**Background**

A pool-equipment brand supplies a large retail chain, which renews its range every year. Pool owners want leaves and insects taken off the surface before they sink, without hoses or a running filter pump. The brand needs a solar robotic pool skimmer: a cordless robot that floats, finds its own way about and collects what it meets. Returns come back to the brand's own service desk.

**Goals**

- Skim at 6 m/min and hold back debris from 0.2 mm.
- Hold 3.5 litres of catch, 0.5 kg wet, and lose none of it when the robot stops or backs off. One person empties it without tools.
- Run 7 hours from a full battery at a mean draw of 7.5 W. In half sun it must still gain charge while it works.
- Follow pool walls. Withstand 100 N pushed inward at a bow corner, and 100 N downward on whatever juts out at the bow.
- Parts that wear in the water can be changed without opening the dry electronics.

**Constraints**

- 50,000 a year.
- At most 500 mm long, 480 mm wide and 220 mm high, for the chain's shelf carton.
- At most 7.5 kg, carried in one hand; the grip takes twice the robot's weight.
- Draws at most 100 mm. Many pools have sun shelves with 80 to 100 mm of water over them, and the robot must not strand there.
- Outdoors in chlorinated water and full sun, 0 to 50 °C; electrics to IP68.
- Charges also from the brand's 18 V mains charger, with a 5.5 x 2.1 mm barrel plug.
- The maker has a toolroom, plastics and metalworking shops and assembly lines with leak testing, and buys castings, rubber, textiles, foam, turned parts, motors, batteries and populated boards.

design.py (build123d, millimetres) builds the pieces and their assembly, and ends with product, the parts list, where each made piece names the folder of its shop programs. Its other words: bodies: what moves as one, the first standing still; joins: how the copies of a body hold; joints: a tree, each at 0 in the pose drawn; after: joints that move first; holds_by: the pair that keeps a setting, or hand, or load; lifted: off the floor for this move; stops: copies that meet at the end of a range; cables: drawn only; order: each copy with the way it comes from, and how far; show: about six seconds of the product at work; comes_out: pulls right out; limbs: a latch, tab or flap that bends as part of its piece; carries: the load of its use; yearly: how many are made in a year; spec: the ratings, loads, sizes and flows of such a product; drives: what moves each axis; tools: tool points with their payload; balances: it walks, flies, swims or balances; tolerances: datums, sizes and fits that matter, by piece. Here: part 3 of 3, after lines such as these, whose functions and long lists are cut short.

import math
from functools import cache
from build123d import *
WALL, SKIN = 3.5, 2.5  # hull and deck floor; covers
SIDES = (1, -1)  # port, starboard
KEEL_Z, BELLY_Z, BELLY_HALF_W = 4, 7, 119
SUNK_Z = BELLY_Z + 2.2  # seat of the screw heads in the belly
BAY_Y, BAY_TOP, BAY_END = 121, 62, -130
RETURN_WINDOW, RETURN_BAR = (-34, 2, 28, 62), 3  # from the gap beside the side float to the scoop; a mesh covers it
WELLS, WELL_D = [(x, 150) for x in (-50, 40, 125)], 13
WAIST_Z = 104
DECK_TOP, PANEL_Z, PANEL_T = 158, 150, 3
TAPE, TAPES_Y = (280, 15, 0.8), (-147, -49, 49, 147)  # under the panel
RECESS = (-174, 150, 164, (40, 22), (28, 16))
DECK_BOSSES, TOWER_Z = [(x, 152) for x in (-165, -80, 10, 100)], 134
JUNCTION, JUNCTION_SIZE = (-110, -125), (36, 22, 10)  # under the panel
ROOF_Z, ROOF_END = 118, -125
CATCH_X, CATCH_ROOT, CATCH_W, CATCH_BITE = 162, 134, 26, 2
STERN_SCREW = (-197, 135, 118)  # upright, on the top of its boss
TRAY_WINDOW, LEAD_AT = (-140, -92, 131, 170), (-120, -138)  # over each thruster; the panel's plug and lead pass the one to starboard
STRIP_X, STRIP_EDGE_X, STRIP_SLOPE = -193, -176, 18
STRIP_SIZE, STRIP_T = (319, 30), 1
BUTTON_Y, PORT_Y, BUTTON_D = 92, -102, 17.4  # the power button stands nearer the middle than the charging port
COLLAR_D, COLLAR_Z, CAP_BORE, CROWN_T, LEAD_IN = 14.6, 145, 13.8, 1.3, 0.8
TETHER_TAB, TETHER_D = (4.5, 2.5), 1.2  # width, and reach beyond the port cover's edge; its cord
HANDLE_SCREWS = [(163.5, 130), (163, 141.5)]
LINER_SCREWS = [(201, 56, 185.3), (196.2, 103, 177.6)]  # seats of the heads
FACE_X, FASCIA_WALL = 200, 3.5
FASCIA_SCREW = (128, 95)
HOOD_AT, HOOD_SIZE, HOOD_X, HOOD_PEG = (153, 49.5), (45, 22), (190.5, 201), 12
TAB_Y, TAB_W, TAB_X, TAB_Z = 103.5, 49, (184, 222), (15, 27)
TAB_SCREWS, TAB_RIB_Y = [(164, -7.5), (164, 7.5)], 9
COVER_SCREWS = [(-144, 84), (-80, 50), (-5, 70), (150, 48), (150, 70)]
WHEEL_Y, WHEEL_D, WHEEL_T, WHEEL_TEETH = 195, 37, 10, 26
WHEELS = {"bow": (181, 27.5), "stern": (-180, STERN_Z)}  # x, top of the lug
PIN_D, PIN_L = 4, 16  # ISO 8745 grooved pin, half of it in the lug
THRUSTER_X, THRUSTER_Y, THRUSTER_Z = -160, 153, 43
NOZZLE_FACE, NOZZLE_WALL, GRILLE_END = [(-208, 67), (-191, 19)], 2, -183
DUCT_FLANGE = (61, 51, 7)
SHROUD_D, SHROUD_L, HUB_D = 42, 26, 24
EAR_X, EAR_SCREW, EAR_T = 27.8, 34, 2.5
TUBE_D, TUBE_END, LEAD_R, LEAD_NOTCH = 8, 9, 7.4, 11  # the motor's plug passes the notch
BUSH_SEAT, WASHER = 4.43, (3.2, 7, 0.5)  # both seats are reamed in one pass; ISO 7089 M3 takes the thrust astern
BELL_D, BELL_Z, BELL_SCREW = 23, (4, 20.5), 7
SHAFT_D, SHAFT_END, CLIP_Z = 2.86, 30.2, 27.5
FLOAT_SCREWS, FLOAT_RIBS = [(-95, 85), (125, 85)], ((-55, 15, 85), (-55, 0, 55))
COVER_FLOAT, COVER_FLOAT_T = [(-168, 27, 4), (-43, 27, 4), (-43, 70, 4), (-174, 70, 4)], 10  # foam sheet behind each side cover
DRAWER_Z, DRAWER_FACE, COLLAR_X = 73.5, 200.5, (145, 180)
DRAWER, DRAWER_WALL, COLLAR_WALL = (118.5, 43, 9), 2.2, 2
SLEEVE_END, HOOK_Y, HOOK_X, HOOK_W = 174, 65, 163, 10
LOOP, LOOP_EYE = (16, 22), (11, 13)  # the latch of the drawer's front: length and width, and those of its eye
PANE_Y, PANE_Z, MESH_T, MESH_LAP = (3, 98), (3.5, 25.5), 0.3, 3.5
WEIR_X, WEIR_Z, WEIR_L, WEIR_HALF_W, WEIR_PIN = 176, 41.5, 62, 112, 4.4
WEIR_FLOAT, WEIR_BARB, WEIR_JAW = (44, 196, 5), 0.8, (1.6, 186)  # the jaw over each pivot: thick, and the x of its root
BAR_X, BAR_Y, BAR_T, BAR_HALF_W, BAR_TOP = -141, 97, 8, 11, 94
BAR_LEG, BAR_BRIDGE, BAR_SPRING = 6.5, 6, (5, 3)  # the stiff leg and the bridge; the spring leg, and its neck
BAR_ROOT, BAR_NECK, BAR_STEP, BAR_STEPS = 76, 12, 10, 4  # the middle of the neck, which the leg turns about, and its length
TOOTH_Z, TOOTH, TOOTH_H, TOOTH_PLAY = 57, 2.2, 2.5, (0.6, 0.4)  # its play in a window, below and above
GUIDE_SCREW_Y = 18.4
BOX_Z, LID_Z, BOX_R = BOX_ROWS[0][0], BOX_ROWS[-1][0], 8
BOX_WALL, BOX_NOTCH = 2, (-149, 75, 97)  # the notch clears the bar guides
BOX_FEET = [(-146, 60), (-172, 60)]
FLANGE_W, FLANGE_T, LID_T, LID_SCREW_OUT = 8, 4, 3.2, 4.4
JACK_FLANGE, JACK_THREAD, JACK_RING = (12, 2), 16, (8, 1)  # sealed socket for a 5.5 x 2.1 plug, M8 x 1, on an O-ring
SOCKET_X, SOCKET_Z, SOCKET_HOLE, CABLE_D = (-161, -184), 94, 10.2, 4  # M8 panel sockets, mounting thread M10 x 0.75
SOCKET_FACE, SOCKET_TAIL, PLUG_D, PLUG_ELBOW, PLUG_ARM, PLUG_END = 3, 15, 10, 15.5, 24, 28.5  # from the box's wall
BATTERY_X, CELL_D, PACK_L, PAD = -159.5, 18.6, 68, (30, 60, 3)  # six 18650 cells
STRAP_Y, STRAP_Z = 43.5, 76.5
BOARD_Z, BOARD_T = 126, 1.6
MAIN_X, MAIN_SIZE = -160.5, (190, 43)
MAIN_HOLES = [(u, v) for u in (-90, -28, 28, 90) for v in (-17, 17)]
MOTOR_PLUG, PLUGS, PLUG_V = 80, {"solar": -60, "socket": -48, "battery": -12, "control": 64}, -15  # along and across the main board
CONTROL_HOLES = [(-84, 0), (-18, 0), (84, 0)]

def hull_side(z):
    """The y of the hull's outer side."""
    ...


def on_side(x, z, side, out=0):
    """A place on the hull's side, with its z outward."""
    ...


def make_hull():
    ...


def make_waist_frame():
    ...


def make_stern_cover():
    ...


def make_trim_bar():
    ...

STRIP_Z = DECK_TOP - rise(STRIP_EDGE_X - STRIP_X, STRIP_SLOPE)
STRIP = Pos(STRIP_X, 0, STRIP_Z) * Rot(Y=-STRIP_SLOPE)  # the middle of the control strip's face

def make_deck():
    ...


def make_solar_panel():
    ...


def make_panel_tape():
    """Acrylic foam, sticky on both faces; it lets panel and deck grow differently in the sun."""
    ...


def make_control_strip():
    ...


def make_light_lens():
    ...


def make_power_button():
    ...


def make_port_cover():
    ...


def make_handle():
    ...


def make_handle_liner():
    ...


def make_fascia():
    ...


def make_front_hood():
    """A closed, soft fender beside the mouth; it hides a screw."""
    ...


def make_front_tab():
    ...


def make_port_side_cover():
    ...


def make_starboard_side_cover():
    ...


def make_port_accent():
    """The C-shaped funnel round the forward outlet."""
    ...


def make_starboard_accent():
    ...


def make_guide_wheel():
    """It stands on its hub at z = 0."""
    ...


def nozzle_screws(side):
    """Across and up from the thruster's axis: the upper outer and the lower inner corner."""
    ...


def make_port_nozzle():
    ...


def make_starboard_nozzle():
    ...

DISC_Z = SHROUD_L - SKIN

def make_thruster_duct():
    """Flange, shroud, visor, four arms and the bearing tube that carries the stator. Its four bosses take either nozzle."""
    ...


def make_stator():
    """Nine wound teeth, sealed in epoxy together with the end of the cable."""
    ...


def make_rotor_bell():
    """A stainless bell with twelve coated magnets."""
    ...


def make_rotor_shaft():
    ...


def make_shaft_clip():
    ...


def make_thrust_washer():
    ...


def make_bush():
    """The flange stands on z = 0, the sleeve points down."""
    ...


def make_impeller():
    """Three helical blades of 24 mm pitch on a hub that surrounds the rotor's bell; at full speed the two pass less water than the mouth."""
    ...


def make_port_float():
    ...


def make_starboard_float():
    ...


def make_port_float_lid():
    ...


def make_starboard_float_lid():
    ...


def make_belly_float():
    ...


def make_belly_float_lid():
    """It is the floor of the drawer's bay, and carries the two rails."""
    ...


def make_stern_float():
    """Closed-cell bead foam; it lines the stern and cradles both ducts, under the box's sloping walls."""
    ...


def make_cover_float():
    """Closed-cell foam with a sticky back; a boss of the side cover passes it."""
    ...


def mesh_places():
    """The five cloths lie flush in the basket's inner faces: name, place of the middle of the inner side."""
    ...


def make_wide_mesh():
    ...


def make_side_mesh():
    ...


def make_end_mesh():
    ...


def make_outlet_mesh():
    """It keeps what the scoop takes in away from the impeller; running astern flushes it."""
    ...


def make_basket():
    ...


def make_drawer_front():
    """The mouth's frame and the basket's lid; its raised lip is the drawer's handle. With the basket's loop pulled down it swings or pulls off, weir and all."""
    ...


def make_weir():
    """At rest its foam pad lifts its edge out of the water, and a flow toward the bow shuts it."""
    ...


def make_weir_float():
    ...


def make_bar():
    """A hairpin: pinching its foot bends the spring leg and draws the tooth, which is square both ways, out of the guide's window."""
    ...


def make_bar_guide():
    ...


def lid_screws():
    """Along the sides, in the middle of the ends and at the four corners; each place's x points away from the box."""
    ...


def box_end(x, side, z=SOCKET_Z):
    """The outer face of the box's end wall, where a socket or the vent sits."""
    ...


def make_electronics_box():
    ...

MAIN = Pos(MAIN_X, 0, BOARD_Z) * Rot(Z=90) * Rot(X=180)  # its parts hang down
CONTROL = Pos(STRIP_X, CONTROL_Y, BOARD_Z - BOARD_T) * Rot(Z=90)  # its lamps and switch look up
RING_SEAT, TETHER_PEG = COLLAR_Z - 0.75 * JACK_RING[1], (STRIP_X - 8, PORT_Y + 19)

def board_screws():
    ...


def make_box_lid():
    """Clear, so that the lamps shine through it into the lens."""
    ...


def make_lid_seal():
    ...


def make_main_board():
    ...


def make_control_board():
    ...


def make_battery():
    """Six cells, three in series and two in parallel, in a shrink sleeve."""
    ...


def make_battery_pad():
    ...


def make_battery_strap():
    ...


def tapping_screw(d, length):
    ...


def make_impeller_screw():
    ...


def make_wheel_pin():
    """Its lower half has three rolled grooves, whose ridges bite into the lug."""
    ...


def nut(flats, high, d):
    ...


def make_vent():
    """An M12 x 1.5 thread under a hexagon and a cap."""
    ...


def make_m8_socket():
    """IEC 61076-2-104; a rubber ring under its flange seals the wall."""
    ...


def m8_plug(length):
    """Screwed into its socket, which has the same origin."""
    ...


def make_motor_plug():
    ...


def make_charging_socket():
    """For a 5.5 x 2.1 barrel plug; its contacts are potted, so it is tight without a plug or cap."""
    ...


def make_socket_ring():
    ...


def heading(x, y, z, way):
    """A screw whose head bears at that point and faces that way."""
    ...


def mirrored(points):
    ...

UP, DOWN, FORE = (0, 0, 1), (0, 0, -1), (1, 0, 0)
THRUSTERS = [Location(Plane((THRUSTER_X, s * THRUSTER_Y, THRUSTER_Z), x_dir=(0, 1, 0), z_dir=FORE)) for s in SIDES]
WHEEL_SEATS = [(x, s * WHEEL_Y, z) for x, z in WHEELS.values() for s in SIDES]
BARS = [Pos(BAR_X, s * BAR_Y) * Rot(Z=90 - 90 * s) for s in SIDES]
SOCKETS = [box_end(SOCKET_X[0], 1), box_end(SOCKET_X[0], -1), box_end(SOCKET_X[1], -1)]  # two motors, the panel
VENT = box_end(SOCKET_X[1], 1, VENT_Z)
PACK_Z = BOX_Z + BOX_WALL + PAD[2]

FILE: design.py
OUTLET_MESHES = [on_side(sum(RETURN_WINDOW[:2]) / 2, sum(RETURN_WINDOW[2:]) / 2, s, -2 * MESH_T) for s in SIDES]
COVER_FLOATS = [on_side(0, 0, 1) * Pos(0, 0, COVER_FLOAT_T) * Rot(X=180), on_side(0, 0, -1)]

if __name__ == "__main__":
    small, short, long_, large = tapping_screw(2.2, 9.5), tapping_screw(2.9, 9.5), tapping_screw(2.9, 13), tapping_screw(3.5, 13)
    hood, tab, wheel, wheel_pin, bar, guide = make_front_hood(), make_front_tab(), make_guide_wheel(), make_wheel_pin(), make_bar(), make_bar_guide()
    duct, washer, stator, bell, shaft, clip = make_thruster_duct(), make_thrust_washer(), make_stator(), make_rotor_bell(), make_rotor_shaft(), make_shaft_clip()
    bush, impeller, impeller_screw, pad = make_bush(), make_impeller(), make_impeller_screw(), make_battery_pad()
    socket, connector_nut, motor_plug = make_m8_socket(), nut(12, 2.5, 10), make_motor_plug()
    tape, meshes = make_panel_tape(), {"wide": make_wide_mesh(), "side": make_side_mesh(), "end": make_end_mesh()}
    outlet_mesh, cover_float = make_outlet_mesh(), make_cover_float()
    assembly = Compound(children=[
        Location() * make_hull(),  # Hull-1
        Location() * make_waist_frame(),  # Waist frame-1
        Location() * make_stern_cover(),  # Stern cover-1
        Location() * make_trim_bar(),  # Trim bar-1
        Location() * make_deck(),  # Deck-1
        Pos(0, 0, TAPE[2]) * make_solar_panel(),  # Solar panel-1
        *[Pos((RECESS[0] + RECESS[1]) / 2, y, PANEL_Z) * tape for y in TAPES_Y],  # Panel tape
        STRIP * Pos(0, 0, -STRIP_T) * Rot(Z=90) * make_control_strip(),  # Control strip-1
        STRIP * Pos(0, 0, -STRIP_T) * Rot(Z=90) * make_light_lens(),  # Light lens-1
        Pos(STRIP_X, BUTTON_Y, LID_Z) * make_power_button(),  # Power button-1
        Pos(STRIP_X, PORT_Y, LID_Z) * make_port_cover(),  # Charging port cover-1
        Location() * make_handle(),  # Handle-1
        Location() * make_handle_liner(),  # Handle liner-1
        Location() * make_fascia(),  # Fascia-1
        *[Location(Plane((HOOD_X[0], s * HOOD_AT[0], HOOD_AT[1]), x_dir=(0, 1, 0), z_dir=FORE)) * hood for s in SIDES],  # Front hood
        *[Pos(0, s * TAB_Y) * tab for s in SIDES],  # Front tab
        Location() * make_port_side_cover(),  # Port side cover-1
        Location() * make_starboard_side_cover(),  # Starboard side cover-1
        Location() * make_port_accent(),  # Port accent-1
        Location() * make_starboard_accent(),  # Starboard accent-1
        *[Pos(seat) * wheel for seat in WHEEL_SEATS],  # Guide wheel
        *[Pos(seat) * Pos(0, 0, -PIN_L / 2) * wheel_pin for seat in WHEEL_SEATS],  # Wheel pin
        Location() * make_port_nozzle(),  # Port nozzle-1
        Location() * make_starboard_nozzle(),  # Starboard nozzle-1
        *[place * duct for place in THRUSTERS],  # Thruster duct
        *[place * stator for place in THRUSTERS],  # Motor stator
        *[place * bell for place in THRUSTERS],  # Motor rotor
        *[place * shaft for place in THRUSTERS],  # Rotor shaft
        *[place * Pos(0, 0, CLIP_Z) * clip for place in THRUSTERS],  # Shaft clip
        *[place * Pos(0, 0, CLIP_Z - WASHER[2]) * washer for place in THRUSTERS],  # Thrust washer
        *[place * seat * bush for place in THRUSTERS for seat in (Pos(0, 0, TUBE_END) * Rot(X=180), Pos(0, 0, SHROUD_L))],  # Plain bush
        *[place * impeller for place in THRUSTERS],  # Impeller
        *[place * heading(s * BELL_SCREW, 0, BELL_Z[0] - 2, DOWN) * impeller_screw for place in THRUSTERS for s in SIDES],  # Impeller screw
        Location() * make_port_float(),  # Port float-1
        Location() * make_starboard_float(),  # Starboard float-1
        Location() * make_belly_float(),  # Belly float-1
        Location() * make_port_float_lid(),  # Port float lid-1
        Location() * make_starboard_float_lid(),  # Starboard float lid-1
        Location() * make_belly_float_lid(),  # Belly float lid-1
        Location() * make_stern_float(),  # Stern float-1
        *[place * cover_float for place in COVER_FLOATS],  # Cover float
        *[place * outlet_mesh for place in OUTLET_MESHES],  # Outlet mesh
        Location() * make_basket(),  # Filter basket-1
        *[place * meshes[kind] for kind, place in mesh_places() if kind == "wide"],  # Wide filter mesh
        *[place * meshes[kind] for kind, place in mesh_places() if kind == "side"],  # Side filter mesh
        *[place * meshes[kind] for kind, place in mesh_places() if kind == "end"],  # End filter mesh
        Location() * make_drawer_front(),  # Drawer front-1

        Location() * make_weir(),  # Weir-1
        Pos(WEIR_X - WEIR_L / 2 - 2, 0, WEIR_Z - WEIR_FLOAT[2]) * make_weir_float(),  # Weir float-1
        *[place * bar for place in BARS],  # Anti-stranding bar
        *[place * guide for place in BARS],  # Bar guide
        Location() * make_electronics_box(),  # Electronics box-1
        Location() * make_box_lid(),  # Box lid-1
        Location() * make_lid_seal(),  # Lid O-ring-1
        MAIN * make_main_board(),  # Main board-1
        CONTROL * make_control_board(),  # Control board-1
        Pos(BATTERY_X, 0, PACK_Z) * make_battery(),  # Battery-1
        *[Pos(BATTERY_X, 0, z) * pad for z in (PACK_Z - PAD[2], STRAP_Z - PAD[2])],  # Battery pad
        Pos(BATTERY_X, 0, STRAP_Z) * make_battery_strap(),  # Battery strap-1
        *[place * socket for place in SOCKETS[:2]],  # Motor socket
        SOCKETS[2] * socket,  # Panel socket-1
        *[place * Pos(0, 0, -BOX_WALL - 2.5) * connector_nut for place in SOCKETS],  # Connector nut
        *[place * motor_plug for place in SOCKETS[:2]],  # Motor plug
        SOCKETS[2] * m8_plug(PLUG_END),  # Panel plug-1
        VENT * make_vent(),  # Vent-1
        VENT * Pos(0, 0, -BOX_WALL - 5) * nut(18, 5, 12),  # Vent locknut-1
        Pos(STRIP_X, PORT_Y, COLLAR_Z) * make_charging_socket(),  # Charging socket-1
        Pos(STRIP_X, PORT_Y, RING_SEAT + JACK_RING[1] / 2) * make_socket_ring(),  # Socket O-ring-1
        Pos(STRIP_X, PORT_Y, LID_Z - 4) * nut(13, 4, 8),  # Socket nut-1
        *[heading(x, y, WAIST_Z - SKIN, DOWN) * large for x, y in mirrored(WELLS)],  # Hull screw
        *[heading(x, y, TOWER_Z - SKIN, DOWN) * large for x, y in mirrored(DECK_BOSSES)],  # Deck screw
        *[heading(x, y, PANEL_Z - WALL, DOWN) * long_ for x, y in mirrored(HANDLE_SCREWS)],  # Handle screw
        *[heading(x, s * y, z, FORE) * small for s in SIDES for x, y, z in LINER_SCREWS],  # Liner screw
        *[heading(STERN_SCREW[0], s * STERN_SCREW[1], STERN_SCREW[2] + SKIN - 0.1, UP) * long_ for s in SIDES],  # Stern screw
        *[heading(FACE_X - 2.6, s * FASCIA_SCREW[0], FASCIA_SCREW[1], FORE) * long_ for s in SIDES],  # Fascia screw
        *[heading(HOOD_X[0], s * HOOD_AT[0], HOOD_AT[1], FORE) * short for s in SIDES],  # Hood screw
        *[heading(x, s * TAB_Y + y, TAB_Z[1], UP) * long_ for s in SIDES for x, y in TAB_SCREWS],  # Tab screw
        *[heading(x, s * (hull_side(z) - WALL), z, (0, -s, 0)) * short for s in SIDES for x, z in COVER_SCREWS],  # Cover screw
        *[place * heading(u, v, -SKIN, DOWN) * short for place, s in zip(THRUSTERS, SIDES) for u, v in nozzle_screws(s)],  # Nozzle screw
        *[place * heading(s * EAR_X, EAR_T / 2, EAR_SCREW, (0, 1, 0)) * short for place in THRUSTERS for s in SIDES],  # Thruster screw
        *[place * heading(0, s * GUIDE_SCREW_Y, SUNK_Z, DOWN) * short for place in BARS for s in SIDES],  # Guide screw
        *[heading(x, y, SUNK_Z, DOWN) * short for x, y in mirrored(FLOAT_SCREWS)],  # Float screw
        *[heading(x, y, BELLY_Z + WALL + 0.2, DOWN) * long_ for x, y in mirrored(BOX_FEET)],  # Box screw
        *[place * Pos(0, 0, LID_Z + LID_T) * long_ for place in lid_screws()],  # Lid screw
        *[heading(x, y, BOARD_Z - BOARD_T, DOWN) * small for x, y in board_screws()],  # Board screw
        *[heading(BATTERY_X, s * STRAP_Y, STRAP_Z + SKIN, UP) * short for s in SIDES],  # Strap screw
    ])


def copies(name, first, last=None):
    return [f"{name}-{k}" for k in range(first, (last or first) + 1)]


def made(folder, material, finish):
    return {"folder": folder, "material": material, "finish": finish}


def thread(male, d, pitch, start, end, u=0):
    return {"male": male, "d": d, "pitch": pitch, "from": [u, 0, start], "to": [u, 0, end]}


def tapping(size):
    return {"bought": f"TAPPING {size}", "material": "stainless steel 316"}


def m8_socket(poles):
    return {"bought": f"M8 panel socket, {poles} poles, 3 A, front mount with sealing ring, stainless, IP68", "material": "stainless steel 316",
            "finish": "stainless steel", "grams": 6, "threads": [thread(True, 10, 0.75, 0, -12), thread(False, 8, 1, SOCKET_FACE, SOCKET_FACE - 7)]}


def moulded_plug(poles, way):
    return {"bought": f"M8 plug, {poles} poles, 3 A, {way}, moulded on its lead, stainless coupling ring, IP68", "grams": 6,
            "material": "brass pins, stainless ring, TPU body", "finish": "black plastic", "threads": [thread(True, 8, 1, SOCKET_FACE, SOCKET_FACE - 6.5)]}


def thruster_steps(k, side):
    """One thruster, built on the bench."""
    two = lambda name: copies(name, 2 * k - 1, 2 * k)
    return {"group": f"{side} thruster", "steps": [
        {"put": [f"Thruster duct-{k}"]},
        {"put": two("Plain bush")[:1], "from": [-1, 0, 0], "travel": 30},
        {"put": two("Plain bush")[1:], "from": [1, 0, 0], "travel": 30},
        {"put": [f"Motor stator-{k}"], "from": [-1, 0, 0], "travel": 40},
        {"group": f"{side} rotor", "steps": [
            {"put": [f"Motor rotor-{k}"]},
            {"put": [f"Rotor shaft-{k}"], "from": [-1, 0, 0], "travel": 40},
            {"put": [f"Impeller-{k}"], "from": [-1, 0, 0], "travel": 40},
            {"put": two("Impeller screw"), "from": [-1, 0, 0], "travel": 15}]},
        {"put": [f"@{side} rotor"], "from": [-1, 0, 0], "travel": 45},
        {"put": [f"Thrust washer-{k}"], "from": [1, 0, 0], "travel": 35},
        {"put": [f"Shaft clip-{k}"], "path": [[0, -4, 0], [35, 0, 0]]}]}


def motor_cables(s):
    """The cable that is potted into the stator, inboard under the visor and up to its plug; from the socket to the main board."""
    x, y, z, bend = SOCKET_X[0], s * THRUSTER_Y, THRUSTER_Z + LEAD_R, 3.25 * CABLE_D
    inlet, plug = THRUSTER_X + SHROUD_L + 2, (SOCKETS[s < 0] * Pos(PLUG_ARM, 0, PLUG_ELBOW)).position
    return [lead(CABLE_D, ((THRUSTER_X + DISC_Z - 0.5, y, z), FORE), ((inlet, y, z), FORE), ((inlet + bend, y - s * bend, z), (0, -s, 0)),
                 ((inlet + bend, plug.Y, z + bend), UP), ((inlet + bend, plug.Y, plug.Z - bend), UP), ((inlet, plug.Y, plug.Z), (-1, 0, 0)), (plug, (-1, 0, 0))),
            lead(2.4, *slack(x, s), ((x, s * 58, 90), UP), ((x, s * MOTOR_PLUG, 116), UP), ((x, s * MOTOR_PLUG, PLUG_Z), UP))]


def panel_cable():
    """Two loose turns lie over the starboard thruster, so that the top can be stood on edge beside the hull while the plug is screwed in."""
    (x, y), (cx, cy, radius), plug = LEAD_AT, PANEL_COIL, (SOCKETS[2] * Pos(0, 0, PLUG_END)).position
    turns = [((cx + radius * math.cos(a), cy - radius * math.sin(a), 86 - 1.2 * k), (-math.sin(a), -math.cos(a), -0.04))
             for k, a in ((k, k * math.pi / 2) for k in range(10))]
    return lead(CABLE_D, ((x, y + 4, PANEL_Z + TAPE[2] - JUNCTION_SIZE[2]), DOWN), ((x, y, WAIST_Z), DOWN), *turns,
                ((plug.X + 14, plug.Y - 20, plug.Z - 5), (-1, 0.3, 0.3)), (plug, (0, 1, 0)))


def slack(x, s):
    """From a socket's tails down in a loop, so that the lid can be lifted with its boards, and their plugs pulled."""
    tails = (box_end(x, s) * Pos(0, 0, -SOCKET_TAIL)).position
    return [(tails, (0, -s, 0)), ((x, s * 84, 80), DOWN), ((x, s * 84, 64), DOWN), ((x, s * 71, 51), (0, -s, 0)), ((x, s * 58, 64), UP)]


def plugged(name):
    """A lead's last stretch, up into its plug on the main board."""
    return [((PLUG_ROW, PLUGS[name], z), UP) for z in (112, PLUG_Z)]


def lead(d, *points):
    return {"d": d, "finish": "black rubber", "through": [["hull", list(at), list(way)] for at, way in points]}


BLACK, GLOSS, GREY, BLUE = "#141416 plastic", "#0c0c0d plastic", "#5c5e63 plastic", "#1ea2c6 plastic"
# At 0.02 N m and 3000 rpm it takes 1.05 A and 8.6 V, which an empty battery still gives.
MOTOR = "sensorless brushless motor 1808, flooded, outer rotor, cable potted in, 12 V 16.5 W, 500 KV, 2.5 ohm"
PANEL_COIL = (-138, -158, 18)  # x, y, radius
PLUG_ROW, PLUG_Z = MAIN_X + PLUG_V, BOARD_Z - BOARD_T
# Degrees by which the drawer's catch, a bar's spring leg, the basket's loop, and the front's hooks and jaws bend to let go
LIFT, PINCH, UNLATCH, UNHOOK, UNSNAP = 5, 7.8, 8, 4, 4
JAW_Y, JAW_Z = (WEIR_HALF_W + 1.5, DRAWER[0] + 1), WEIR_Z + WEIR_PIN / 2 + 0.15 + WEIR_JAW[0] / 2
DRAWER_OUT = 250
SIDE_NAMES, FLOAT_NAMES = ("port", "starboard"), ("Port", "Starboard", "Belly")

product = {
    "name": "Solar pool skimmer robot, a floating boat with two thrusters",
    "yearly": 50000,
    "pieces": {
        "Hull": made("hull", "ASA", BLACK),
        "Waist frame": made("waist_frame", "ASA", GLOSS),
        "Stern cover": made("stern_cover", "ASA", GLOSS),
        "Trim bar": made("trim_bar", "ASA", BLACK),
        "Deck": made("deck", "ASA", GLOSS),
        "Solar panel": {"bought": "solar panel 18 V 24 W, ETFE laminate on glass-fibre board, 323 x 327 x 3",
                        "material": "glass-fibre laminate", "finish": "#2b2c2e plastic", "grams": 610},
        "Panel tape": made("panel_tape", "foam", "black foam"),
        "Control strip": made("control_strip", "PC", GLOSS),
        "Light lens": made("light_lens", "PC", BLUE),
        "Power button": made("power_button", "silicone", "black rubber"),
        "Charging port cover": made("port_cover", "silicone", "black rubber"),
        "Handle": made("handle", "ASA", GLOSS),
        "Handle liner": made("handle_liner", "ASA", GLOSS),
        "Fascia": made("fascia", "ASA", GLOSS),
        "Front hood": made("front_hood", "TPE", GREY),
        "Front tab": made("front_tab", "ASA", BLACK),
        "Port side cover": made("port_side_cover", "ASA", GREY),
        "Starboard side cover": made("starboard_side_cover", "ASA", GREY),
        "Port accent": made("port_accent", "ASA", BLUE),
        "Starboard accent": made("starboard_accent", "ASA", BLUE),
        "Guide wheel": made("guide_wheel", "acetal (POM)", "#47484c plastic"),
        "Wheel pin": {"bought": f"grooved pin {PIN_D} x {PIN_L}, half-length grooves, stainless, ISO 8745", "material": "stainless steel 316",
                      "finish": "stainless steel", "grams": 1.6},
        "Port nozzle": made("port_nozzle", "ASA", "#202023 plastic"),
        "Starboard nozzle": made("starboard_nozzle", "ASA", "#202023 plastic"),
        "Thruster duct": made("thruster_duct", "ASA", BLACK),
        "Motor stator": {"bought": MOTOR, "material": "copper and steel, potted in epoxy", "finish": "dark green plastic", "grams": 15},
        "Motor rotor": {"bought": MOTOR, "material": "stainless steel", "finish": "stainless steel", "grams": 22,
                        "threads": [thread(False, 2, 0.4, BELL_Z[0], BELL_Z[0] + 3.4, s * BELL_SCREW) for s in SIDES]},
        "Rotor shaft": made("rotor_shaft", "stainless steel 316", "stainless steel"),
        "Shaft clip": {"bought": "DIN6799 2.3", "material": "stainless steel 316"},
        "Thrust washer": {"bought": "ISO7089 M3", "material": "stainless steel 316"},
        "Plain bush": {"bought": "flanged plain bush 3 x 4.5 x 5, flange 7.5, acetal, for use under water", "material": "acetal (POM)",
                       "finish": "white plastic", "grams": 0.1},
        "Impeller": made("impeller", "PP-GF30", BLACK),
        "Impeller screw": {"bought": "ISO7045 M2x5", "material": "stainless steel 316"},  # set with thread lock
        **{f"{place} float{part}": made(f"{place.lower()}_float{part.replace(' ', '_')}", "ABS", BLACK) for place in FLOAT_NAMES for part in ("", " lid")},
        "Stern float": made("stern_float", "foam", "black foam"),  # expanded polypropylene
        "Cover float": made("cover_float", "foam", "black foam"),
        "Outlet mesh": made("outlet_mesh", "fabric", "grey fabric"),
        "Filter basket": made("basket", "PP", "#1c232b plastic"),
        "Wide filter mesh": made("wide_mesh", "fabric", "grey fabric"),
        "Side filter mesh": made("side_mesh", "fabric", "grey fabric"),
        "End filter mesh": made("end_mesh", "fabric", "grey fabric"),
        "Drawer front": made("drawer_front", "PP", BLACK),
        "Weir": made("weir", "ASA", BLACK),
        "Weir float": made("weir_float", "foam", "black foam"),
        "Anti-stranding bar": made("bar", "acetal (POM)", BLACK),
        "Bar guide": made("bar_guide", "ASA", BLACK),
        "Electronics box": made("electronics_box", "PC-ABS V0", "dark grey plastic"),
        "Box lid": made("box_lid", "PC V0", "clear"),
        "Lid O-ring": {"bought": "O-ring 180 x 2, silicone, laid in its groove", "material": "silicone", "finish": "red rubber", "grams": 2},
        "Main board": made("main_board", "FR4", "green"),
        "Control board": made("control_board", "FR4", "green"),
        "Battery": {"bought": "lithium-ion battery pack 3S2P 18650, 11.1 V 5.2 Ah, with protection board and thermistor",
                    "material": "lithium-ion cells", "finish": "blue plastic", "grams": 300},
        "Battery pad": made("battery_pad", "foam", "black foam"),
        "Battery strap": made("battery_strap", "PC-ABS V0", "dark grey plastic"),
        "Motor socket": m8_socket(3), "Panel socket": m8_socket(4),
        "Connector nut": {"bought": "panel nut M10 x 0.75, 12 across flats, stainless", "material": "stainless steel 316", "finish": "stainless steel",
                          "grams": 1, "threads": [thread(False, 10, 0.75, 0, 2.5)]},
        "Motor plug": moulded_plug(3, "angled"), "Panel plug": moulded_plug(4, "straight"),
        "Vent": {"bought": "pressure vent M12 x 1.5 with PTFE membrane, nylon, IP68", "material": "PA6",
                 "finish": "light grey plastic", "grams": 3, "threads": [thread(True, 12, 1.5, 0, -8)]},
        "Vent locknut": {"bought": "gland locknut M12 x 1.5, nylon", "material": "PA6", "finish": "light grey plastic",
                         "grams": 1, "threads": [thread(False, 12, 1.5, 0, 5)]},
        "Charging socket": {"bought": "sealed DC panel socket 5.5 x 2.1, 24 V 3 A, M8 x 1, potted, IP68 without its plug", "material": "stainless steel 316",
                            "finish": "stainless steel", "grams": 5, "threads": [thread(True, 8, 1, -2, -JACK_THREAD)]},
        "Socket O-ring": {"bought": f"ORING {JACK_RING[0]}x{JACK_RING[1]}", "material": "silicone"},
        "Socket nut": {"bought": "ISO4035 M8x1", "material": "stainless steel 316"},
        **{name + " screw": tapping("3.5x13") for name in ("Hull", "Deck")},
        **{name + " screw": tapping("2.9x13") for name in ("Handle", "Stern", "Fascia", "Tab", "Box", "Lid")},
        **{name + " screw": tapping("2.9x9.5") for name in ("Hood", "Cover", "Nozzle", "Thruster", "Guide", "Float", "Strap")},
        **{name + " screw": tapping("2.2x9.5") for name in ("Liner", "Board")},
    },
    "bodies": {
        "hull": ["Hull-1"],
        **{f"{side} rotor": [f"Motor rotor-{k}", f"Rotor shaft-{k}", f"Shaft clip-{k}", f"Thrust washer-{k}", f"Impeller-{k}",
                             *copies("Impeller screw", 2 * k - 1, 2 * k)]
           for k, side in enumerate(SIDE_NAMES, 1)},
        **{f"wheel {k}": [f"Guide wheel-{k}"] for k in range(1, 5)},
        "drawer": ["Filter basket-1", *copies("Wide filter mesh", 1, 2), *copies("Side filter mesh", 1, 2), "End filter mesh-1"],
        "drawer lid": ["Drawer front-1"],
        "weir": ["Weir-1", "Weir float-1"],
        "port cover": ["Charging port cover-1"],
        **{f"{side} bar": [f"Anti-stranding bar-{k}"] for k, side in enumerate(SIDE_NAMES, 1)},
    },
    "joins": [
        *[[name, "Deck-1", "glue"] for name in ("Control strip-1", "Light lens-1")],
        *[[name, other, "glue"] for name in copies("Panel tape", 1, 4) for other in ("Deck-1", "Solar panel-1")],
        ["Trim bar-1", "Stern cover-1", "glue"], ["Port accent-1", "Port side cover-1", "glue"], ["Starboard accent-1", "Starboard side cover-1", "glue"],
        ["Power button-1", "Box lid-1", "press"],  # its skirt is stretched over the collar
        *[[name, "Fascia-1", "snap"] for name in copies("Front hood", 1, 2)],
        *[[name, "Hull-1", "press"] for name in copies("Wheel pin", 1, 4)],
        *[join for k in (1, 2) for join in ([f"Motor stator-{k}", f"Thruster duct-{k}", "glue"],
                                            [f"Rotor shaft-{k}", f"Motor rotor-{k}", "glue"],
                                            [f"Plain bush-{2 * k - 1}", f"Thruster duct-{k}", "press"],
                                            [f"Plain bush-{2 * k}", f"Thruster duct-{k}", "press"], [f"Shaft clip-{k}", f"Rotor shaft-{k}", "snap"])],
        *[[f"{place} float lid-1", f"{place} float-1", "weld"] for place in FLOAT_NAMES],
        ["Weir float-1", "Weir-1", "glue"], ["Battery pad-1", "Electronics box-1", "glue"], ["Battery pad-2", "Battery strap-1", "glue"],
        *[[name, "Filter basket-1", "overmould"] for name in (*copies("Wide filter mesh", 1, 2), *copies("Side filter mesh", 1, 2), "End filter mesh-1")],
        *[[name, "Hull-1", "glue"] for name in (*copies("Cover float", 1, 2), *copies("Outlet mesh", 1, 2))],
    ],
    "joints": [
        *[{"name": f"{side} thruster", "type": "hinge", "on": "hull", "moves": f"{side} rotor", "at": [THRUSTER_X + TUBE_END, s * THRUSTER_Y, THRUSTER_Z],
           "axis": [1, 0, 0]} for side, s in zip(SIDE_NAMES, SIDES)],
        *[{"name": f"guide wheel {k}", "type": "hinge", "on": "hull", "moves": f"wheel {k}", "at": list(seat), "axis": [0, 0, 1]}
          for k, seat in enumerate(WHEEL_SEATS, 1)],
        {"name": "drawer", "type": "slide", "on": "hull", "moves": "drawer", "at": [0, 0, DRAWER_Z],
         "axis": [1, 0, 0], "range": [0, DRAWER_FACE - BAY_END + 5], "comes_out": True,
         "after": {"drawer catch": LIFT}, "holds_by": ["Waist frame-1", "Filter basket-1"]},
        {"name": "charging port", "type": "slide", "on": "hull", "moves": "port cover", "at": [STRIP_X, PORT_Y, COLLAR_Z],
         "axis": [0, 0, 1], "range": [0, 25], "comes_out": True,
         "holds_by": ["Charging port cover-1", "Box lid-1"]},
        {"name": "drawer lid", "type": "slide", "on": "drawer", "moves": "drawer lid", "at": [COLLAR_X[1], 0, DRAWER_Z],
         "axis": [1, 0, 0], "range": [0, 70], "comes_out": True, "holds_by": ["Filter basket-1", "Drawer front-1"],
         "after": {"drawer catch": LIFT, "drawer": DRAWER_OUT, "lid latch": UNLATCH, "port hook": UNHOOK, "starboard hook": UNHOOK}},
        {"name": "weir", "type": "hinge", "on": "drawer lid", "moves": "weir", "at": [WEIR_X, 0, WEIR_Z], "axis": [0, 1, 0], "range": [0, 90], "holds_by": "load"},
        *[{"name": f"{side} bar", "type": "slide", "on": "hull", "moves": f"{side} bar", "at": [BAR_X, s * BAR_Y, TOOTH_Z],
           "axis": [0, 0, -1], "range": [0, BAR_STEPS * BAR_STEP], "lifted": True,
           "after": {f"{side} pinch": PINCH}, "holds_by": [f"Anti-stranding bar-{k}", f"Bar guide-{k}"]} for k, (side, s) in enumerate(zip(SIDE_NAMES, SIDES), 1)],
    ],
    "limbs": [
        {"name": "drawer catch", "of": "Waist frame-1", "box": [[CATCH_ROOT, -CATCH_W / 2 - 1, ROOF_Z - 5], [CATCH_X + 4.2, CATCH_W / 2 + 1, ROOF_Z + 4]],
         "at": [CATCH_ROOT, 0, ROOF_Z + SKIN / 2], "axis": [0, -1, 0], "range": [0, LIFT]},
        {"name": "lid latch", "of": "Filter basket-1", "box": [[COLLAR_X[1] + 1, -LOOP[1] / 2 - 1, 29], [COLLAR_X[1] + LOOP[0] + 1, LOOP[1] / 2 + 1, 34]],
         "at": [COLLAR_X[1] + 1, 0, DRAWER_Z - DRAWER[1] + 0.8], "axis": [0, 1, 0], "range": [0, UNLATCH], "after": {"drawer catch": LIFT, "drawer": DRAWER_OUT}},
        *[{"name": f"{side} hook", "of": "Drawer front-1", "box": [[HOOK_X - 4, s * HOOK_Y - HOOK_W / 2 - 0.5, 111], [COLLAR_X[1], s * HOOK_Y + HOOK_W / 2 + 0.5, 116]],
           "at": [COLLAR_X[1], s * HOOK_Y, DRAWER_Z + DRAWER[1] - COLLAR_WALL - 1.3], "axis": [0, -1, 0], "range": [0, UNHOOK]} for side, s in zip(SIDE_NAMES, SIDES)],
        *[{"name": f"{side} jaw", "of": "Drawer front-1", "at": [WEIR_JAW[1], s * WEIR_HALF_W, JAW_Z], "axis": [0, 1, 0], "range": [0, UNSNAP],
           "box": [[WEIR_X - 6, min(s * y for y in JAW_Y), JAW_Z - WEIR_JAW[0] / 2 - WEIR_BARB - 0.1], [WEIR_JAW[1], max(s * y for y in JAW_Y), JAW_Z + WEIR_JAW[0] / 2 + 0.5]]}
          for side, s in zip(SIDE_NAMES, SIDES)],
        *[{"name": f"{side} pinch", "of": f"Anti-stranding bar-{k}", "box": [[-BAR_T, -BAR_HALF_W - 6, -1], [BAR_T, -4.5, BAR_ROOT]],
           "at": [BAR_X, s * (BAR_Y - BAR_HALF_W + BAR_SPRING[1] / 2), BAR_ROOT], "axis": [s, 0, 0], "range": [0, PINCH]}
          for k, (side, s) in enumerate(zip(SIDE_NAMES, SIDES), 1)],
    ],
    "stops": [{"joint": "drawer", "at": 0, "between": ["Filter basket-1", "Hull-1"]},
              {"joint": "charging port", "at": 0, "between": ["Charging port cover-1", "Box lid-1"]},
              {"joint": "weir", "at": 0, "between": ["Weir-1", "Filter basket-1"]}, {"joint": "weir", "at": 90, "between": ["Weir-1", "Drawer front-1"]},
              {"joint": "drawer lid", "at": 0, "between": ["Drawer front-1", "Filter basket-1"]},
              *[{"joint": f"{side} bar", "at": at, "between": [f"Anti-stranding bar-{k}", other]}
                for k, side in enumerate(SIDE_NAMES, 1) for at, other in ((0, f"Bar guide-{k}"), (BAR_STEPS * BAR_STEP, "Hull-1"))]],
    "drives": [{"joint": f"{side} thruster", "by": [f"Motor stator-{k}", f"Motor rotor-{k}"], "rated": 0.02, "peak": 0.04, "speed": 18000}
               for k, side in enumerate(SIDE_NAMES, 1)],
    "tools": [{"on": "Filter basket-1", "at": [BAY_END + 2, 0, DRAWER_Z], "payload_kg": 0.5}],
    "balances": True,  # it floats
    # Rails: VBAT, 9 to 12.6 V from the battery through a 5 A fuse, feeds only the charger and the on/off controller; VSYS, 3 A at most, is VBAT behind
    # the power switch, a MOSFET; VIN, 18 V 1.3 A from the panel or the charging socket, each through a diode into the charger; +3V3, 2 A, from a
    # step-down converter on VSYS. Each motor has a three-phase driver of 2 A on the main board, which the controller sets up and reads over I2C, and a
    # three-core cable with a sealed plug; it needs no encoder or brake, and its load tells a jam or a dry run. The gyroscope sits on the main board.
    # The power button and the lamps sit on the control board, on a six-core lead; held for 3 s, the button switches VSYS on or off without the firmware.
    # The charger reads the pack's thermistor itself, and charges only from 0 to 45 °C.
    "cables": [
        *motor_cables(1), *motor_cables(-1), panel_cable(),
        {"d": TETHER_D, "finish": "black rubber", "through": [
            ["port cover", [STRIP_X - BUTTON_D / 2 - TETHER_TAB[1] / 2, PORT_Y, STRIP_Z - 7], list(DOWN)],
            ["hull", [STRIP_X - 11, PORT_Y + 6, LID_Z + LID_T + 1.5], [0, 1, 0]], ["hull", [STRIP_X + 6, PORT_Y + 14, LID_Z + LID_T + 1.5], [1, 0.2, 0]],
            ["hull", [STRIP_X + 12, PORT_Y + 21, LID_Z + LID_T + 1.5], [0, 1, 0]], ["hull", [STRIP_X + 4, PORT_Y + 26, LID_Z + LID_T + 1.5], [-1, -0.2, 0]],
            ["hull", [TETHER_PEG[0] + 1.5, TETHER_PEG[1], LID_Z + LID_T + 1.5], [-1, -0.3, 0]]]},
        lead(2.4, *slack(SOCKET_X[1], -1), *plugged("solar")),
        lead(3, ((BATTERY_X - 17, 0, PACK_Z + 3 * CELL_D - 6), (-0.5, 0, 1)), ((-184, 26, 83), (0, 1, 0)), ((-184, 40, 94), UP),
             ((-182, 26, 105), (0, -1, 0)), ((-177, 1, 100), (0, -1, 0)), *plugged("battery")),
        lead(2.4, ((STRIP_X, PORT_Y, COLLAR_Z - JACK_THREAD - 4), DOWN), ((STRIP_X, -80, 104), (0, 1, 0)),
             ((STRIP_X + 6, -56, 102), (0.6, 1, 0)), *plugged("socket")),
        lead(2.4, ((STRIP_X, PLUGS["control"], PLUG_Z), (0, 0, -1)), ((STRIP_X, PLUGS["control"], 112), (0, 0, -1)),
             (((STRIP_X + PLUG_ROW) / 2, PLUGS["control"], 103), (1, 0, 0)), *plugged("control")),
    ],
    "order": [
        {"put": ["Hull-1"]},
        {"put": ["Stern float-1"], "from": [0, 0, 1], "travel": 110},
        *[step for k, side in enumerate(SIDE_NAMES, 1) for step in (thruster_steps(k, side), {"put": [f"@{side} thruster"], "from": [0, 0, 1], "travel": 110})],
        {"put": copies("Thruster screw", 1, 4), "from": [0, 0, 1], "travel": 80},
        {"put": copies("Wheel pin", 1, 4), "from": [0, 0, 1], "travel": 100},
        {"put": copies("Guide wheel", 1, 4), "from": [0, 0, 1], "travel": 90},
        *[step for k, (side, s) in enumerate(zip(SIDE_NAMES, SIDES)) for step in (
            {"put": [f"Outlet mesh-{k + 1}", f"Cover float-{k + 1}"], "from": [0, s, 0], "travel": 30},
            {"group": f"{side} cover", "steps": [{"put": [f"{side.capitalize()} side cover-1"]},
                                                 {"put": [f"{side.capitalize()} accent-1"], "from": [0, s, 0], "travel": 20}]},
            {"put": [f"@{side} cover"], "from": [0, s, 0], "travel": 50},
            {"put": copies("Cover screw", 5 * k + 1, 5 * k + 5), "path": [[0, -14 * s, 0], [0, 0, 70]]})],
        *[step for k, side in enumerate(SIDE_NAMES, 1) for step in (
            {"group": f"{side} guide", "steps": [{"put": [f"Bar guide-{k}"]}, {"put": [f"Anti-stranding bar-{k}"], "from": [0, 0, -1], "travel": 95}]},
            {"put": [f"@{side} guide"], "from": [0, 0, 1], "travel": 120})],
        {"put": copies("Guide screw", 1, 4), "from": [0, 0, -1], "travel": 25},
        *[step for place in FLOAT_NAMES for step in (
            {"group": f"{place} float", "steps": [{"put": [f"{place} float-1"]}, {"put": [f"{place} float lid-1"], "from": [0, 0, 1], "travel": 10}]},
            {"put": [f"@{place} float"], "from": [0, 0, 1], "travel": 150})],
        {"put": copies("Float screw", 1, 4), "from": [0, 0, -1], "travel": 25},
        {"group": "box", "steps": [
            {"put": ["Electronics box-1"]},
            {"put": ["Motor socket-1", "Vent-1"], "from": [0, 1, 0], "travel": 30},
            {"put": ["Motor socket-2", "Panel socket-1"], "from": [0, -1, 0], "travel": 30},
            {"put": ["Connector nut-1", "Vent locknut-1"], "path": [[0, -16, 0.3], [0, 0, 60]]},
            {"put": copies("Connector nut", 2, 3), "path": [[0, 16, 0.3], [0, 0, 60]]},
            {"put": ["Battery pad-1"], "from": [0, 0, 1], "travel": 130},
            {"put": ["Battery-1"], "from": [0, 0, 1], "travel": 130},
            {"group": "strap", "steps": [{"put": ["Battery strap-1"]}, {"put": ["Battery pad-2"], "from": [0, 0, -1], "travel": 10}]},
            {"put": ["@strap"], "from": [0, 0, 1], "travel": 70},
            {"put": copies("Strap screw", 1, 2), "from": [0, 0, 1], "travel": 70},
            {"put": ["Lid O-ring-1"], "from": [0, 0, 1], "travel": 10},
            {"group": "lid", "steps": [
                {"put": ["Box lid-1"]},
                {"put": ["Socket O-ring-1"], "from": [0, 0, 1], "travel": 10},
                {"put": ["Charging socket-1"], "from": [0, 0, 1], "travel": 30},
                {"put": ["Socket nut-1"], "from": [0, 0, -1], "travel": 20},
                {"put": ["Main board-1", "Control board-1"], "from": [0, 0, -1], "travel": 20},
                {"put": copies("Board screw", 1, len(MAIN_HOLES + CONTROL_HOLES)), "from": [0, 0, -1], "travel": 20}]},
            {"put": ["@lid"], "from": [0, 0, 1], "travel": 40},
            {"put": copies("Lid screw", 1, len(lid_screws())), "from": [0, 0, 1], "travel": 30},
            {"put": ["Power button-1", "Charging port cover-1"], "from": [0, 0, 1], "travel": 40}]},
        {"put": ["@box"], "from": [0, 0, 1], "travel": 110},
        {"put": copies("Box screw", 1, 4), "from": [0, 0, -1], "travel": 30},
        *[{"put": [f"Motor plug-{k}"], "path": [[0, 15 * s, 0], [0, 0, 60]]} for k, s in enumerate(SIDES, 1)],
        {"put": copies("Front tab", 1, 2), "path": [[0, 0, 12], [70, 0, 0]]},
        {"put": copies("Tab screw", 1, 4), "from": [0, 0, 1], "travel": 100},
        {"group": "top", "steps": [
            {"put": ["Deck-1"]},
            {"group": "handle", "steps": [{"put": ["Handle-1"]}, {"put": ["Handle liner-1"], "from": [0, 0, -1], "travel": 50},
                                          {"put": copies("Liner screw", 1, 4), "from": [1, 0, 0], "travel": 20}]},
            {"put": ["@handle"], "from": [0, 0, 1], "travel": 20},
            {"put": copies("Handle screw", 1, 4), "from": [0, 0, -1], "travel": 40},
            {"group": "waist", "steps": [
                {"put": ["Waist frame-1"]},
                {"group": "stern", "steps": [{"put": ["Stern cover-1"]}, {"put": ["Trim bar-1"], "from": [-1, 0, 0], "travel": 10}]},
                {"put": ["@stern"], "from": [-1, 0, 0], "travel": 70},
                {"put": copies("Stern screw", 1, 2), "from": [0, 0, 1], "travel": 30}]},
            {"put": ["@waist"], "from": [0, 0, -1], "travel": 30},
            {"put": copies("Deck screw", 1, 8), "from": [0, 0, -1], "travel": 80},
            {"put": copies("Panel tape", 1, 4), "from": [0, 0, 1], "travel": 60},
            {"put": ["Solar panel-1"], "from": [0, 0, 1], "travel": 60},
            *[{"put": [name], "from": [-0.31, 0, 0.95], "travel": 20} for name in ("Control strip-1", "Light lens-1")]]},
        {"put": ["Panel plug-1"], "path": [[0, -15, 0], [0, 0, 60]]},  # the top stands on edge beside the hull
        {"put": ["@top"], "from": [0, 0, 1], "travel": 90},
        {"put": copies("Hull screw", 1, 6), "from": [0, 0, -1], "travel": 130},
        {"put": ["Fascia-1"], "from": [1, 0, 0], "travel": 100},
        {"put": [*copies("Fascia screw", 1, 2), *copies("Hood screw", 1, 2)], "from": [1, 0, 0], "travel": 45},
        {"put": copies("Front hood", 1, 2), "from": [1, 0, 0], "travel": 40},
        {"put": ["Port nozzle-1", "Starboard nozzle-1"], "from": [-1, 0, 0], "travel": 80},
        {"put": copies("Nozzle screw", 1, 4), "from": [-1, 0, 0], "travel": 80},
        {"group": "drawer", "steps": [
            {"put": [*copies("Wide filter mesh", 1, 2), *copies("Side filter mesh", 1, 2), "End filter mesh-1"]},
            {"put": ["Filter basket-1"], "from": [-1, 0, 0], "travel": 320},  # it is moulded over the cloths, which lie on the core
            {"group": "mouth", "steps": [
                {"put": ["Drawer front-1"]},
                {"group": "flap", "steps": [{"put": ["Weir-1"]}, {"put": ["Weir float-1"], "from": [0, 0, -1], "travel": 10}]},
                {"put": ["@flap"], "from": [-1, 0, 0], "travel": 35}]},
            {"put": ["@mouth"], "from": [1, 0, 0], "travel": 90}]},
        {"put": ["@drawer"], "from": [1, 0, 0], "travel": 360},
    ],
    "show": [
        {"move": {"port pinch": PINCH, "starboard pinch": PINCH}, "seconds": 0.3},
        {"move": {"port bar": 30, "starboard bar": 30}, "seconds": 0.7},
        {"move": {"port pinch": 0, "starboard pinch": 0}, "seconds": 0.2},
        {"light": True, "seconds": 0.3},
        {"move": {"port thruster": 1440, "starboard thruster": 1440, "guide wheel 2": 360, "guide wheel 4": 360}, "seconds": 1.5, "steady": True},
        {"move": {"port thruster": 720, "starboard thruster": 2160, "guide wheel 1": 180, "guide wheel 3": 180}, "seconds": 0.8, "steady": True},
        {"move": {"weir": 90, "drawer catch": LIFT}, "seconds": 0.6},
        {"move": {"drawer": DRAWER_OUT}, "seconds": 0.9},
        {"move": {"lid latch": UNLATCH, "port hook": UNHOOK, "starboard hook": UNHOOK}, "seconds": 0.2},
        {"move": {"drawer lid": 70}, "seconds": 0.5},
        {"move": {"drawer lid": 0}, "seconds": 0.4},
        {"move": {"lid latch": 0, "port hook": 0, "starboard hook": 0}, "seconds": 0.2},
        {"move": {"drawer": 0}, "seconds": 0.8},
        {"move": {"weir": 0, "drawer catch": 0}, "seconds": 0.4},
    ],
    "carries": [{"on": ["Filter basket-1"], "newtons": 5}],
    "spec": {"size": [451, 427, 205], "grams": 6500, "volts": 11.1, "watts": 7.5, "run_hours": 7, "ip": 68, "use": "outdoor, wet", "celsius": [0, 50],
             "flows": [{"of": "water", "bar": 0.02, "in": [FACE_X - 5, 0, DRAWER_Z],
                        "out": [GRILLE_END - 8, s * THRUSTER_Y, THRUSTER_Z], "open": {"weir": 0}} for s in SIDES],
             "loads": [*[{"on": "Handle-1", "newtons": 130, "way": list(way), "at": [186, 0, 204]} for way in (FORE, UP)],  # twice its weight
                       {"on": "Front tab-1", "newtons": 100, "way": list(DOWN), "at": [TAB_X[1] - 4, TAB_Y, TAB_Z[1]]},
                       {"on": "Guide wheel-1", "newtons": 100, "way": [0, -1, 0], "at": [WHEELS["bow"][0], WHEEL_Y + WHEEL_D / 2 - 1, WHEELS["bow"][1] + 6]}]},
    "tolerances": {"Thruster duct": {"datums": [[-25, -15, 0], [0, 0, TUBE_END + 2], [0, -DUCT_FLANGE[1] / 2, SKIN / 2]],
                                     "features": [{"at": [0, 0, TUBE_END + 2], "size": [0, 0.03]}]}},
}
